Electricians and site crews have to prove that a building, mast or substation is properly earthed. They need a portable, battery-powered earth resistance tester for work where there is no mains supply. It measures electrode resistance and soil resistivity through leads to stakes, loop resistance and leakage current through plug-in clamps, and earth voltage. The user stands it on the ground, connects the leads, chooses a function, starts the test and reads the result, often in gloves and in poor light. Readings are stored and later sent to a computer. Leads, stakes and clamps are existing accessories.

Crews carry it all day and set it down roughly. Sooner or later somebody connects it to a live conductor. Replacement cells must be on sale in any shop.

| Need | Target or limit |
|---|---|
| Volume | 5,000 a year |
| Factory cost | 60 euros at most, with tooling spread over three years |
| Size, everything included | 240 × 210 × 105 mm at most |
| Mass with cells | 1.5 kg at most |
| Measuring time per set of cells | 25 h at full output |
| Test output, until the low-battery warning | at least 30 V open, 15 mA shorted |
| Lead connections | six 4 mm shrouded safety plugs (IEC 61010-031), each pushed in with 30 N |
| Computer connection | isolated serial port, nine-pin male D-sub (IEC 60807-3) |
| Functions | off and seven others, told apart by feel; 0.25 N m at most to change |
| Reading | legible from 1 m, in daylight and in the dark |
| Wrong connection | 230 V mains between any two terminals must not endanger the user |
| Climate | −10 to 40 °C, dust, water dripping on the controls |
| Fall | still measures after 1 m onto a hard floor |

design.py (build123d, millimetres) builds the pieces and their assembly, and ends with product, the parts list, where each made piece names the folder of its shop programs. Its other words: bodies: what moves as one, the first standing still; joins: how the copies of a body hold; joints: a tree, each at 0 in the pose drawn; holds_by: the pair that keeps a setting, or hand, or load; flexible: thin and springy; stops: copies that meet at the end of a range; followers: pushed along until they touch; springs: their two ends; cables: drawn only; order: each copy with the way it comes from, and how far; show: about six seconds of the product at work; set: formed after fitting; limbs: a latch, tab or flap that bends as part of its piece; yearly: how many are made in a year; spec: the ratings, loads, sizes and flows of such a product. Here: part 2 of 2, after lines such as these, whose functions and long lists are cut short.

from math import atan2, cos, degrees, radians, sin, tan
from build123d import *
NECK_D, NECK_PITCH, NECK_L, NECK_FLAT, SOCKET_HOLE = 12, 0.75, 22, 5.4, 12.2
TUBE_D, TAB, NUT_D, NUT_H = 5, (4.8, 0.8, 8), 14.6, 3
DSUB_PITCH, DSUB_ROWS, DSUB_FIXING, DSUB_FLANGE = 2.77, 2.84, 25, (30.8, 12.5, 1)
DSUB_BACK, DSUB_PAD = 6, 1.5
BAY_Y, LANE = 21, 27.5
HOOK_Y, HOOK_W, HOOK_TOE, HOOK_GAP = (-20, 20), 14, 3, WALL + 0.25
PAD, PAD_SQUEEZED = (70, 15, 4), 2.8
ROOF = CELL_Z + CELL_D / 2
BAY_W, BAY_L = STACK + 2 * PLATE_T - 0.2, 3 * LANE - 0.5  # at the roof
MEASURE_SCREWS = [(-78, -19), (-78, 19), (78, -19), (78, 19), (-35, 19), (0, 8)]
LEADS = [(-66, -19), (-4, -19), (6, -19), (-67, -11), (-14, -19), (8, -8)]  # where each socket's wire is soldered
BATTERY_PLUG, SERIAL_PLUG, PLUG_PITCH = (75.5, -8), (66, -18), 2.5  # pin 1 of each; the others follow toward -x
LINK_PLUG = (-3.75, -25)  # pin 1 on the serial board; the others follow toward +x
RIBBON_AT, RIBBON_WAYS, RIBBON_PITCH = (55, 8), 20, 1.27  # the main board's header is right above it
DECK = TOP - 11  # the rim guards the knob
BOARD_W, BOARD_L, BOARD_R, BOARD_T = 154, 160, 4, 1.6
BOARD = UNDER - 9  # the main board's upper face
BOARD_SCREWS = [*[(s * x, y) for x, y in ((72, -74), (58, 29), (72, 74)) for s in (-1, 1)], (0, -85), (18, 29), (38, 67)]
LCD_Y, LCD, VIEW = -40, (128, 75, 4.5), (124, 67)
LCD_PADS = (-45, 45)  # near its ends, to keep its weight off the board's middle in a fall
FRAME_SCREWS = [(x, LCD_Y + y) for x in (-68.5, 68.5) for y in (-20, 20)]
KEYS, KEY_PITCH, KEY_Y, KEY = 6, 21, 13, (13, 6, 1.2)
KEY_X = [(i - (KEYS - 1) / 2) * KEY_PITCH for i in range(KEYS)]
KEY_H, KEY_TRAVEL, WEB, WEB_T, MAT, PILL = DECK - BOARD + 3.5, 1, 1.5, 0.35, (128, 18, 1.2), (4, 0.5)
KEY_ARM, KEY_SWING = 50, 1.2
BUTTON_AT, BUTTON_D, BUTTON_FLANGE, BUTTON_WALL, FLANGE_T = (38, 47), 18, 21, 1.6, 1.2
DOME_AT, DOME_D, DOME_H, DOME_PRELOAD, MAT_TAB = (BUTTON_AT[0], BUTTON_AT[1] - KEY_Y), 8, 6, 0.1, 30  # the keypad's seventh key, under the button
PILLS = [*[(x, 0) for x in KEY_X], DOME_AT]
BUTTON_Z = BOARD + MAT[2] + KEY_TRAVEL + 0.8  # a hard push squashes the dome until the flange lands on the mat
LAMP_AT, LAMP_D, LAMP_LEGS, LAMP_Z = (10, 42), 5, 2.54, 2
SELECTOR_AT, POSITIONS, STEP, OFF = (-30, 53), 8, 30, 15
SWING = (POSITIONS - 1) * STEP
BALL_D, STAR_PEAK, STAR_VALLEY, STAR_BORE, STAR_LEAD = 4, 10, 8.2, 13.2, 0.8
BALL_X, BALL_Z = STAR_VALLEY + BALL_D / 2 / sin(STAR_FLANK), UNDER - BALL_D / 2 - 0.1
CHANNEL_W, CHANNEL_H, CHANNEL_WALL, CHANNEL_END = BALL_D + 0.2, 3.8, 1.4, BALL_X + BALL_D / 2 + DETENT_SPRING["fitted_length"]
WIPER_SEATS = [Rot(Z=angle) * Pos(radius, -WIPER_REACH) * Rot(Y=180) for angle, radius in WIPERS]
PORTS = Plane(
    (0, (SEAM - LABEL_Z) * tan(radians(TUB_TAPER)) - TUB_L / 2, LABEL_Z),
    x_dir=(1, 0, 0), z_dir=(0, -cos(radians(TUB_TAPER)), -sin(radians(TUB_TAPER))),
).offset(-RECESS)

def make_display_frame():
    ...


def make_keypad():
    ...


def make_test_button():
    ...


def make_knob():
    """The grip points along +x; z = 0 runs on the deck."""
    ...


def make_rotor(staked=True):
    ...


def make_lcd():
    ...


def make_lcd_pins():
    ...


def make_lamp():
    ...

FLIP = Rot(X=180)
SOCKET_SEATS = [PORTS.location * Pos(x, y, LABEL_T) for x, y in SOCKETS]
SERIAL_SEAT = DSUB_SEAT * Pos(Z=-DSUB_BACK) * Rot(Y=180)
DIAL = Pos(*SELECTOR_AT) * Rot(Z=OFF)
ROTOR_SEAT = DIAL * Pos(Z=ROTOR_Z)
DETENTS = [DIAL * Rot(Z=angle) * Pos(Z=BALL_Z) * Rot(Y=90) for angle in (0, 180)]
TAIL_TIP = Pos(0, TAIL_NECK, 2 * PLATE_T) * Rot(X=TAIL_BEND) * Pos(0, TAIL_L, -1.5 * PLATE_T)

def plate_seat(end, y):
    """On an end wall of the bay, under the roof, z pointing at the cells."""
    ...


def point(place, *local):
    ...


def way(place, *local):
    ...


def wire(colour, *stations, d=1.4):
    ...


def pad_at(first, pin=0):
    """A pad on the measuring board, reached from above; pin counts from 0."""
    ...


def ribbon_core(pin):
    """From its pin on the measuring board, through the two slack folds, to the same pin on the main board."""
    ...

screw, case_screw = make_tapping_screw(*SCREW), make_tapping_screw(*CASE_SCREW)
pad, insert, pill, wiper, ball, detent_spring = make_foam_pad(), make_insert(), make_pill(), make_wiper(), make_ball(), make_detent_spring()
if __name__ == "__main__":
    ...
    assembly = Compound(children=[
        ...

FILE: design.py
        *[Pos(x, y, BOARD - BOARD_T) * FLIP * screw for x, y in BOARD_SCREWS],  # Board screw
        *[Pos(x, LCD_Y, BOARD) * Rot(Z=90) * pad for x in LCD_PADS],  # Foam pad
        Pos(0, LCD_Y, BOARD + PAD_SQUEEZED) * make_lcd(),  # LCD-1
        Pos(0, LCD_Y, BOARD + PAD_SQUEEZED) * make_lcd_pins(),  # LCD pins-1

        Pos(0, LCD_Y, BOARD) * make_display_frame(),  # Display frame-1
        *[Pos(x, y, BOARD - BOARD_T) * FLIP * screw for x, y in FRAME_SCREWS],  # Frame screw
        Pos(0, KEY_Y, BOARD) * make_keypad(),  # Keypad-1
        *[Pos(x, KEY_Y + y, BOARD + KEY_TRAVEL) * pill for x, y in PILLS],  # Carbon pill
        Pos(*BUTTON_AT, BUTTON_Z) * make_test_button(),  # Test button-1
        Pos(*LAMP_AT, BOARD + LAMP_Z) * make_lamp(),  # LED-1
        DIAL * Pos(Z=DECK) * make_knob(),  # Knob-1
        ROTOR_SEAT * make_rotor(),  # Rotor-1
        ROTOR_SEAT * FLIP * screw,  # Knob screw-1
        *[ROTOR_SEAT * seat * wiper for seat in WIPER_SEATS],  # Wiper
        *[seat * Pos(Z=BALL_X + BALL_D / 2) * detent_spring for seat in DETENTS],  # Detent spring
        *[seat * Pos(Z=BALL_X) * ball for seat in DETENTS],  # Detent ball
    ])


def key_box(x, y, width, length):
    return [[x - width / 2 - 0.1, y - length / 2 - 0.1, MAT[2] + 0.1], [x + width / 2 + 0.1, y + length / 2 + 0.1, KEY_H + 1]]


def copies(name, count, first=1):
    return [f"{name}-{i}" for i in range(first, first + count)]


GREY, LABEL_BLUE = "#575765 plastic", "#7a84a0 plastic"
ABOVE, BELOW, OUT, IN = [0, 0, 1], [0, 0, -1], list(PORTS.z_dir), list(-PORTS.z_dir)
SOCKET = "4 mm safety socket, M12 x 0.75 neck with a flat and a round nut, 24 A, 1000 V"
SOCKET_COLOURS = {"Red": "#e8342e", "Yellow": "#f5cd3c", "Blue": "#3c7fdc", "Black": "#2b2b33", "Green": "#3fdc84"}
SOCKET_BODIES = ["Red socket-1", "Yellow socket-1", "Blue socket-1", "Black socket-1", "Green socket-1", "Black socket-2"]
DSUB = "D-sub DE-9 plug, straight board pins, M3 spacers"
DISPLAY = "segment LCD module 128 x 75 with driver and LED backlight, 3.3 V 30 mA"

product = {
    "name": "Earth resistance tester",
    "yearly": 5000,
    "pieces": {
        "Lower shell": {"folder": "lower_shell", "material": "ABS V0", "finish": GREY},
        "Upper shell": {"folder": "upper_shell", "material": "ABS V0", "finish": GREY},
        "Battery cover": {"folder": "battery_cover", "material": "ABS V0", "finish": "#3f4045 plastic"},
        "Socket label": {"folder": "socket_label", "material": "PC", "finish": LABEL_BLUE},
        "Port label": {"folder": "port_label", "material": "PC", "finish": LABEL_BLUE},
        "Lamp film": {"folder": "lamp_film", "material": "PC", "finish": "clear"},
        "Foam pad": {"folder": "foam_pad", "material": "foam", "finish": "black foam"},
        "Terminal plate": {"folder": "terminal_plate", "material": "steel DC01", "finish": "nickel", "set": True},
        "Link plate": {"folder": "link_plate", "material": "steel DC01", "finish": "nickel", "set": True},
        "Cell spring": {"folder": "cell_spring", "material": "spring steel", "finish": "nickel"},
        "Window": {"folder": "window", "material": "PC", "finish": "clear"},
        "Display frame": {"folder": "display_frame", "material": "ABS V0", "finish": "black plastic"},
        "Keypad": {"folder": "keypad", "material": "silicone", "finish": "#c4c7cf rubber"},
        "Test button": {"folder": "test_button", "material": "acetal (POM)", "finish": "#d8302a plastic"},
        "Knob": {"folder": "knob", "material": "ABS", "finish": "#2b2b33 plastic"},
        "Rotor": {"folder": "rotor", "material": "acetal (POM)", "finish": "white plastic", "set": True},
        "Wiper": {"folder": "wiper", "material": "phosphor bronze", "finish": "gold", "flexible": True},
        "Detent spring": {"folder": "detent_spring", "material": "spring steel", "finish": "steel"},
        "Main board": {"folder": "main_board", "material": "FR4", "finish": "green"},
        "Measuring board": {"folder": "measuring_board", "material": "FR4", "finish": "green"},
        "Serial board": {"folder": "serial_board", "material": "FR4", "finish": "green"},
        **{f"{name} socket": {"bought": SOCKET, "material": "pa6", "finish": f"{colour} plastic", "grams": 2.6,
                              "threads": [{"male": True, "d": NECK_D, "pitch": NECK_PITCH, "from": [0, 0, -NECK_L], "to": [0, 0, 0]}]}
           for name, colour in SOCKET_COLOURS.items()},
        "Socket contact": {"bought": SOCKET, "material": "brass, nickel-plated", "finish": "nickel", "inside": "copper", "grams": 2},
        "Socket nut": {"bought": SOCKET, "material": "brass, nickel-plated", "finish": "nickel", "grams": 1.3,
                       "threads": [{"male": False, "d": NECK_D, "pitch": NECK_PITCH, "from": [0, 0, -NUT_H], "to": [0, 0, 0]}]},
        "D-sub shell": {"bought": DSUB, "material": "steel, nickel-plated", "finish": "nickel", "grams": 4,
                        "threads": [{"male": False, "d": 3, "pitch": 0.5, "from": [x, 0, -DSUB_BACK], "to": [x, 0, 0]} for x in (-DSUB_FIXING / 2, DSUB_FIXING / 2)]},
        "D-sub insulator": {"bought": DSUB, "material": "PBT-GF30", "finish": "black plastic", "grams": 1.2},
        "D-sub pins": {"bought": DSUB, "material": "brass, tin-plated", "finish": "tinned", "grams": 0.7},
        "Cell": {"bought": "alkaline C cell LR14, 1.5 V, 7 Ah", "material": "steel", "finish": "#c9a23a paint", "grams": 66},
        "LCD": {"bought": DISPLAY, "material": "glass and acrylic light guide", "finish": "#a9c0b0, lit", "grams": 85},
        "LCD pins": {"bought": DISPLAY, "material": "brass", "finish": "tinned", "grams": 0.12},
        "Carbon pill": {"bought": "conductive carbon pill 4 x 0.5", "material": "silicone", "finish": "black rubber", "grams": 0.01},
        "LED": {"bought": "red LED 5 mm, long leads, 2 V 5 mA", "material": "epoxy", "finish": "red, lit", "grams": 0.3},
        "Sound vent": {"bought": "self-adhesive acoustic vent, 14 mm, porous ePTFE membrane", "material": "fabric", "finish": "black fabric", "grams": 0.02},
        "Detent ball": {"bought": "BALL 4"},
        "Insert": {"bought": "INSERT M3x6"},
        "Case screw": {"bought": "TAPPING 3.5x13"},
        **{name: {"bought": "TAPPING 2.9x9.5"} for name in ("Board screw", "Base screw", "Frame screw", "Knob screw")},
        "Port screw": {"bought": "ISO10642 M3x16"},
        "Port nut": {"bought": "ISO4032 M3"},
        "Cover screw": {"bought": "ISO10642 M3x8"},
    },
    "bodies": {
        "case": ["Lower shell-1"],
        "selector": ["Knob-1", "Rotor-1", "Knob screw-1", *copies("Wiper", 2)],
        "ball 1": ["Detent ball-1"],
        "ball 2": ["Detent ball-2"],
        "button": ["Test button-1"],
    },
    "joins": [
        *[[name, "Lower shell-1", "glue"] for name in ("Socket label-1", "Port label-1")],
        *[[name, "Lower shell-1", "press"] for name in copies("Insert", 2)],  # knurled and melted in
        *[[name, "Lower shell-1", "stake"] for name in copies("Terminal plate", 2) + copies("Link plate", 2)],  # the tails are bent over
        *[[spring, plate, "solder"] for spring, plate in zip(copies("Cell spring", 3), ("Link plate-2", "Link plate-1", "Terminal plate-2"))],
        *[[name, "Battery cover-1", "glue"] for name in copies("Foam pad", 3)],
        *[[name, "Main board-1", "glue"] for name in copies("Foam pad", 2, 4)],
        *[[name, "Main board-1", "solder"] for name in ("LCD pins-1", "LED-1")],
        *[[name, "Keypad-1", "overmould"] for name in copies("Carbon pill", len(PILLS))],
        *[["Rotor-1", name, "stake"] for name in copies("Wiper", 2)],
        *[[contact, body, "press"] for contact, body in zip(copies("Socket contact", 6), SOCKET_BODIES)],
        ["D-sub pins-1", "Serial board-1", "solder"],
        ["D-sub shell-1", "D-sub insulator-1", "crimp"],
        *[[name, "Upper shell-1", "glue"] for name in ("Window-1", "Lamp film-1", "Sound vent-1")],
    ],
    "joints": [
        {"name": "method", "type": "hinge", "on": "case", "moves": "selector", "at": [*SELECTOR_AT, DECK], "axis": BELOW, "range": [0, SWING],
         "holds_by": ["Detent ball-1", "Rotor-1"]},
        *[{"name": f"detent {i}", "type": "slide", "on": "case", "moves": f"ball {i}", "at": point(seat, 0, 0, BALL_X), "axis": way(seat, 0, 0, 1),
           "range": [0, STAR_PEAK + BALL_D / 2 - BALL_X]} for i, seat in enumerate(DETENTS, 1)],
        {"name": "test", "type": "slide", "on": "case", "moves": "button", "at": [*BUTTON_AT, DECK], "axis": BELOW, "range": [0, KEY_TRAVEL]},
    ],
    "limbs": [
        *[{"name": f"key {i}", "of": "Keypad-1", "with": [f"Carbon pill-{i}"], "at": [x, KEY_Y - KEY_ARM, BOARD + MAT[2] + WEB / 2], "axis": [-1, 0, 0],
           "box": key_box(x, 0, *KEY[:2]), "range": [0, KEY_SWING]} for i, x in enumerate(KEY_X, 1)],
        {"name": "click", "of": "Keypad-1", "with": ["Carbon pill-7"], "at": [BUTTON_AT[0], BUTTON_AT[1] - KEY_ARM, BOARD + MAT[2] + WEB / 2], "axis": [-1, 0, 0],
         "box": key_box(*DOME_AT, DOME_D, DOME_D), "range": [0, KEY_SWING]},
    ],

    "stops": [
        *[{"joint": "method", "at": angle, "between": ["Knob-1", "Upper shell-1"]} for angle in (0, SWING)],
        {"joint": "test", "at": 0, "between": ["Test button-1", "Upper shell-1"]},
        {"joint": "click", "at": KEY_SWING, "between": ["Carbon pill-7", "Main board-1"]},
    ],
    "followers": [
        *[{"joint": f"detent {i}", "between": [f"Detent ball-{i}", "Rotor-1"], "toward": -1} for i in (1, 2)],
        {"joint": "click", "between": ["click", "Test button-1"], "toward": -1},
    ],

    "springs": [{"copy": f"Detent spring-{i}", "from": ["case", point(seat, 0, 0, CHANNEL_END)], "to": [f"ball {i}", point(seat, 0, 0, BALL_X + BALL_D / 2)]}
                for i, seat in enumerate(DETENTS, 1)],
    "cables": [  # the wires are cut to length and stay in the base; only the ribbon goes to the top; plugs left off
        *[wire(colour, (point(seat, 0, 0, -NECK_L - TAB[2]), IN), pad_at(lead))
          for seat, lead, colour in zip(SOCKET_SEATS, LEADS, ("red", "yellow", "blue", "black", "green", "black"))],
        wire("red", (point(plate_seat(-1, -LANE) * TAIL_TIP), ABOVE), ([0, BAY_Y - LANE, ROOF + 10], [1, 0, 0]),
             ([BAY_W / 2 + 16, -30, ROOF + 5], [0, -1, 0]), pad_at(BATTERY_PLUG, 3)),
        # The link plates' wires let the board check each lane for a reversed cell
        wire("white", (point(plate_seat(-1, 0) * TAIL_TIP), ABOVE), ([0, BAY_Y, ROOF + 10], [1, 0, 0]),
             ([BAY_W / 2 + 18, -30, ROOF + 5], [0, -1, 0]), pad_at(BATTERY_PLUG, 2)),
        wire("yellow", (point(plate_seat(1, 0) * TAIL_TIP), ABOVE), ([BAY_W / 2 + 20, 0, ROOF + 5], [0, -1, 0]), pad_at(BATTERY_PLUG, 1)),
        wire("black", (point(plate_seat(1, LANE) * TAIL_TIP), ABOVE), ([BAY_W / 2 + 22, 0, ROOF + 5], [0, -1, 0]), pad_at(BATTERY_PLUG)),
        *[wire(colour, (point(SERIAL_SEAT, LINK_PLUG[0] + pin * PLUG_PITCH, LINK_PLUG[1], BOARD_T), IN), pad_at(SERIAL_PLUG, pin))
          for pin, colour in enumerate(("red", "white", "yellow", "black"))],
        *[wire("grey" if pin else "red", *ribbon_core(pin), d=RIBBON_PITCH) for pin in range(RIBBON_WAYS)],
    ],
    "order": [
        {"put": ["Lower shell-1"]},
        {"put": copies("Insert", 2), "from": BELOW, "travel": 15},
        {"group": "minus terminal", "steps": [{"put": ["Terminal plate-2"]}, {"put": ["Cell spring-3"], "from": [-1, 0, 0], "travel": 10}]},
        {"group": "left link", "steps": [{"put": ["Link plate-1"]}, {"put": ["Cell spring-2"], "from": [1, 0, 0], "travel": 10}]},
        {"group": "right link", "steps": [{"put": ["Link plate-2"]}, {"put": ["Cell spring-1"], "from": [-1, 0, 0], "travel": 10}]},
        *[{"put": [name], "from": BELOW, "travel": 45} for name in ("Terminal plate-1", "@minus terminal", "@left link", "@right link")],
        {"group": "port", "steps": [{"put": ["Serial board-1"]}, {"put": ["D-sub shell-1", "D-sub insulator-1", "D-sub pins-1"], "from": OUT, "travel": 10}]},
        {"put": ["@port"], "path": [[12 * v for v in IN], [0, 0, 60]]},
        {"put": copies("Port screw", 2), "from": OUT, "travel": 15},
        {"put": copies("Port nut", 2), "from": IN, "travel": 10},
        {"put": ["Socket label-1", "Port label-1"], "from": OUT, "travel": 10},
        {"put": SOCKET_BODIES + copies("Socket contact", 6), "from": OUT, "travel": 40},
        {"put": copies("Socket nut", 6), "from": IN, "travel": 32},
        {"put": ["Measuring board-1"], "from": ABOVE, "travel": 70},
        {"put": copies("Base screw", len(MEASURE_SCREWS)), "from": ABOVE, "travel": 60},
        {"group": "rotor", "steps": [{"put": ["Rotor-1"]}, {"put": copies("Wiper", 2), "from": BELOW, "travel": 10}]},
        {"group": "keys", "steps": [{"put": copies("Carbon pill", len(PILLS))}, {"put": ["Keypad-1"], "from": ABOVE, "travel": 10}]},  # done in the mould
        {"group": "board", "steps": [
            {"put": ["Main board-1"]},
            {"put": ["LED-1", *copies("Foam pad", 2, 4)], "from": ABOVE, "travel": 10},
            {"put": ["LCD-1", "LCD pins-1"], "from": ABOVE, "travel": 15},
            {"put": ["Display frame-1"], "from": ABOVE, "travel": 15},
            {"put": copies("Frame screw", 4), "from": BELOW, "travel": 15}]},
        {"group": "top", "steps": [
            {"put": ["Upper shell-1"]},
            {"put": ["Window-1", "Lamp film-1", "Knob-1"], "from": ABOVE, "travel": 25},
            {"put": ["Sound vent-1", *copies("Detent spring", 2)], "from": BELOW, "travel": 25},
            {"put": copies("Detent ball", 2), "from": BELOW, "travel": 25},  # in grease, against springs that are still free
            {"put": ["@rotor"], "from": BELOW, "travel": 25},
            {"put": ["Knob screw-1", "Test button-1"], "from": BELOW, "travel": 30},
            {"put": ["@keys"], "from": BELOW, "travel": 30},
            {"put": ["@board"], "from": BELOW, "travel": 30},
            {"put": copies("Board screw", len(BOARD_SCREWS)), "from": BELOW, "travel": 25}]},
        {"put": ["@top"], "from": ABOVE, "travel": 40},  # the ribbon is plugged in first
        {"put": copies("Case screw", 4), "from": BELOW, "travel": 85},
        *[{"put": copies("Cell", 6)[i::2], "from": BELOW, "travel": 40} for i in (1, 0)],  # each is tilted in against its spring
        {"group": "cover", "steps": [{"put": ["Battery cover-1"]}, {"put": copies("Foam pad", 3), "from": ABOVE, "travel": 10}]},
        {"put": ["@cover"], "path": [[-HOOK_TOE - 0.3, 0, 0], [0, 0, -15]]},
        {"put": copies("Cover screw", 2), "from": BELOW, "travel": 15},
    ],
    "show": [
        {"move": {"method": 4 * STEP}, "seconds": 1.5},
        {"light": True, "seconds": 0.5},
        {"move": {"key 2": KEY_SWING}, "seconds": 0.3},
        {"move": {"key 2": 0}, "seconds": 0.3},
        {"move": {"test": KEY_TRAVEL}, "seconds": 0.5},
        {"move": {"test": 0}, "seconds": 0.5},
        {"move": {"method": SWING}, "seconds": 1},
        {"move": {"method": 0}, "seconds": 1.5},
        {"light": False, "seconds": 0.5},
    ],
    "spec": {"volts": 9, "watts": 1.7, "size": [190, 217, 92], "grams": 1250, "celsius": [-10, 40], "run_hours": 35,
             "work": [{"drive": "test", "by": "finger", "out": "click", "travel": degrees((KEY_TRAVEL - DOME_PRELOAD) / KEY_ARM), "newtons": 3 * KEY_ARM}]},
}
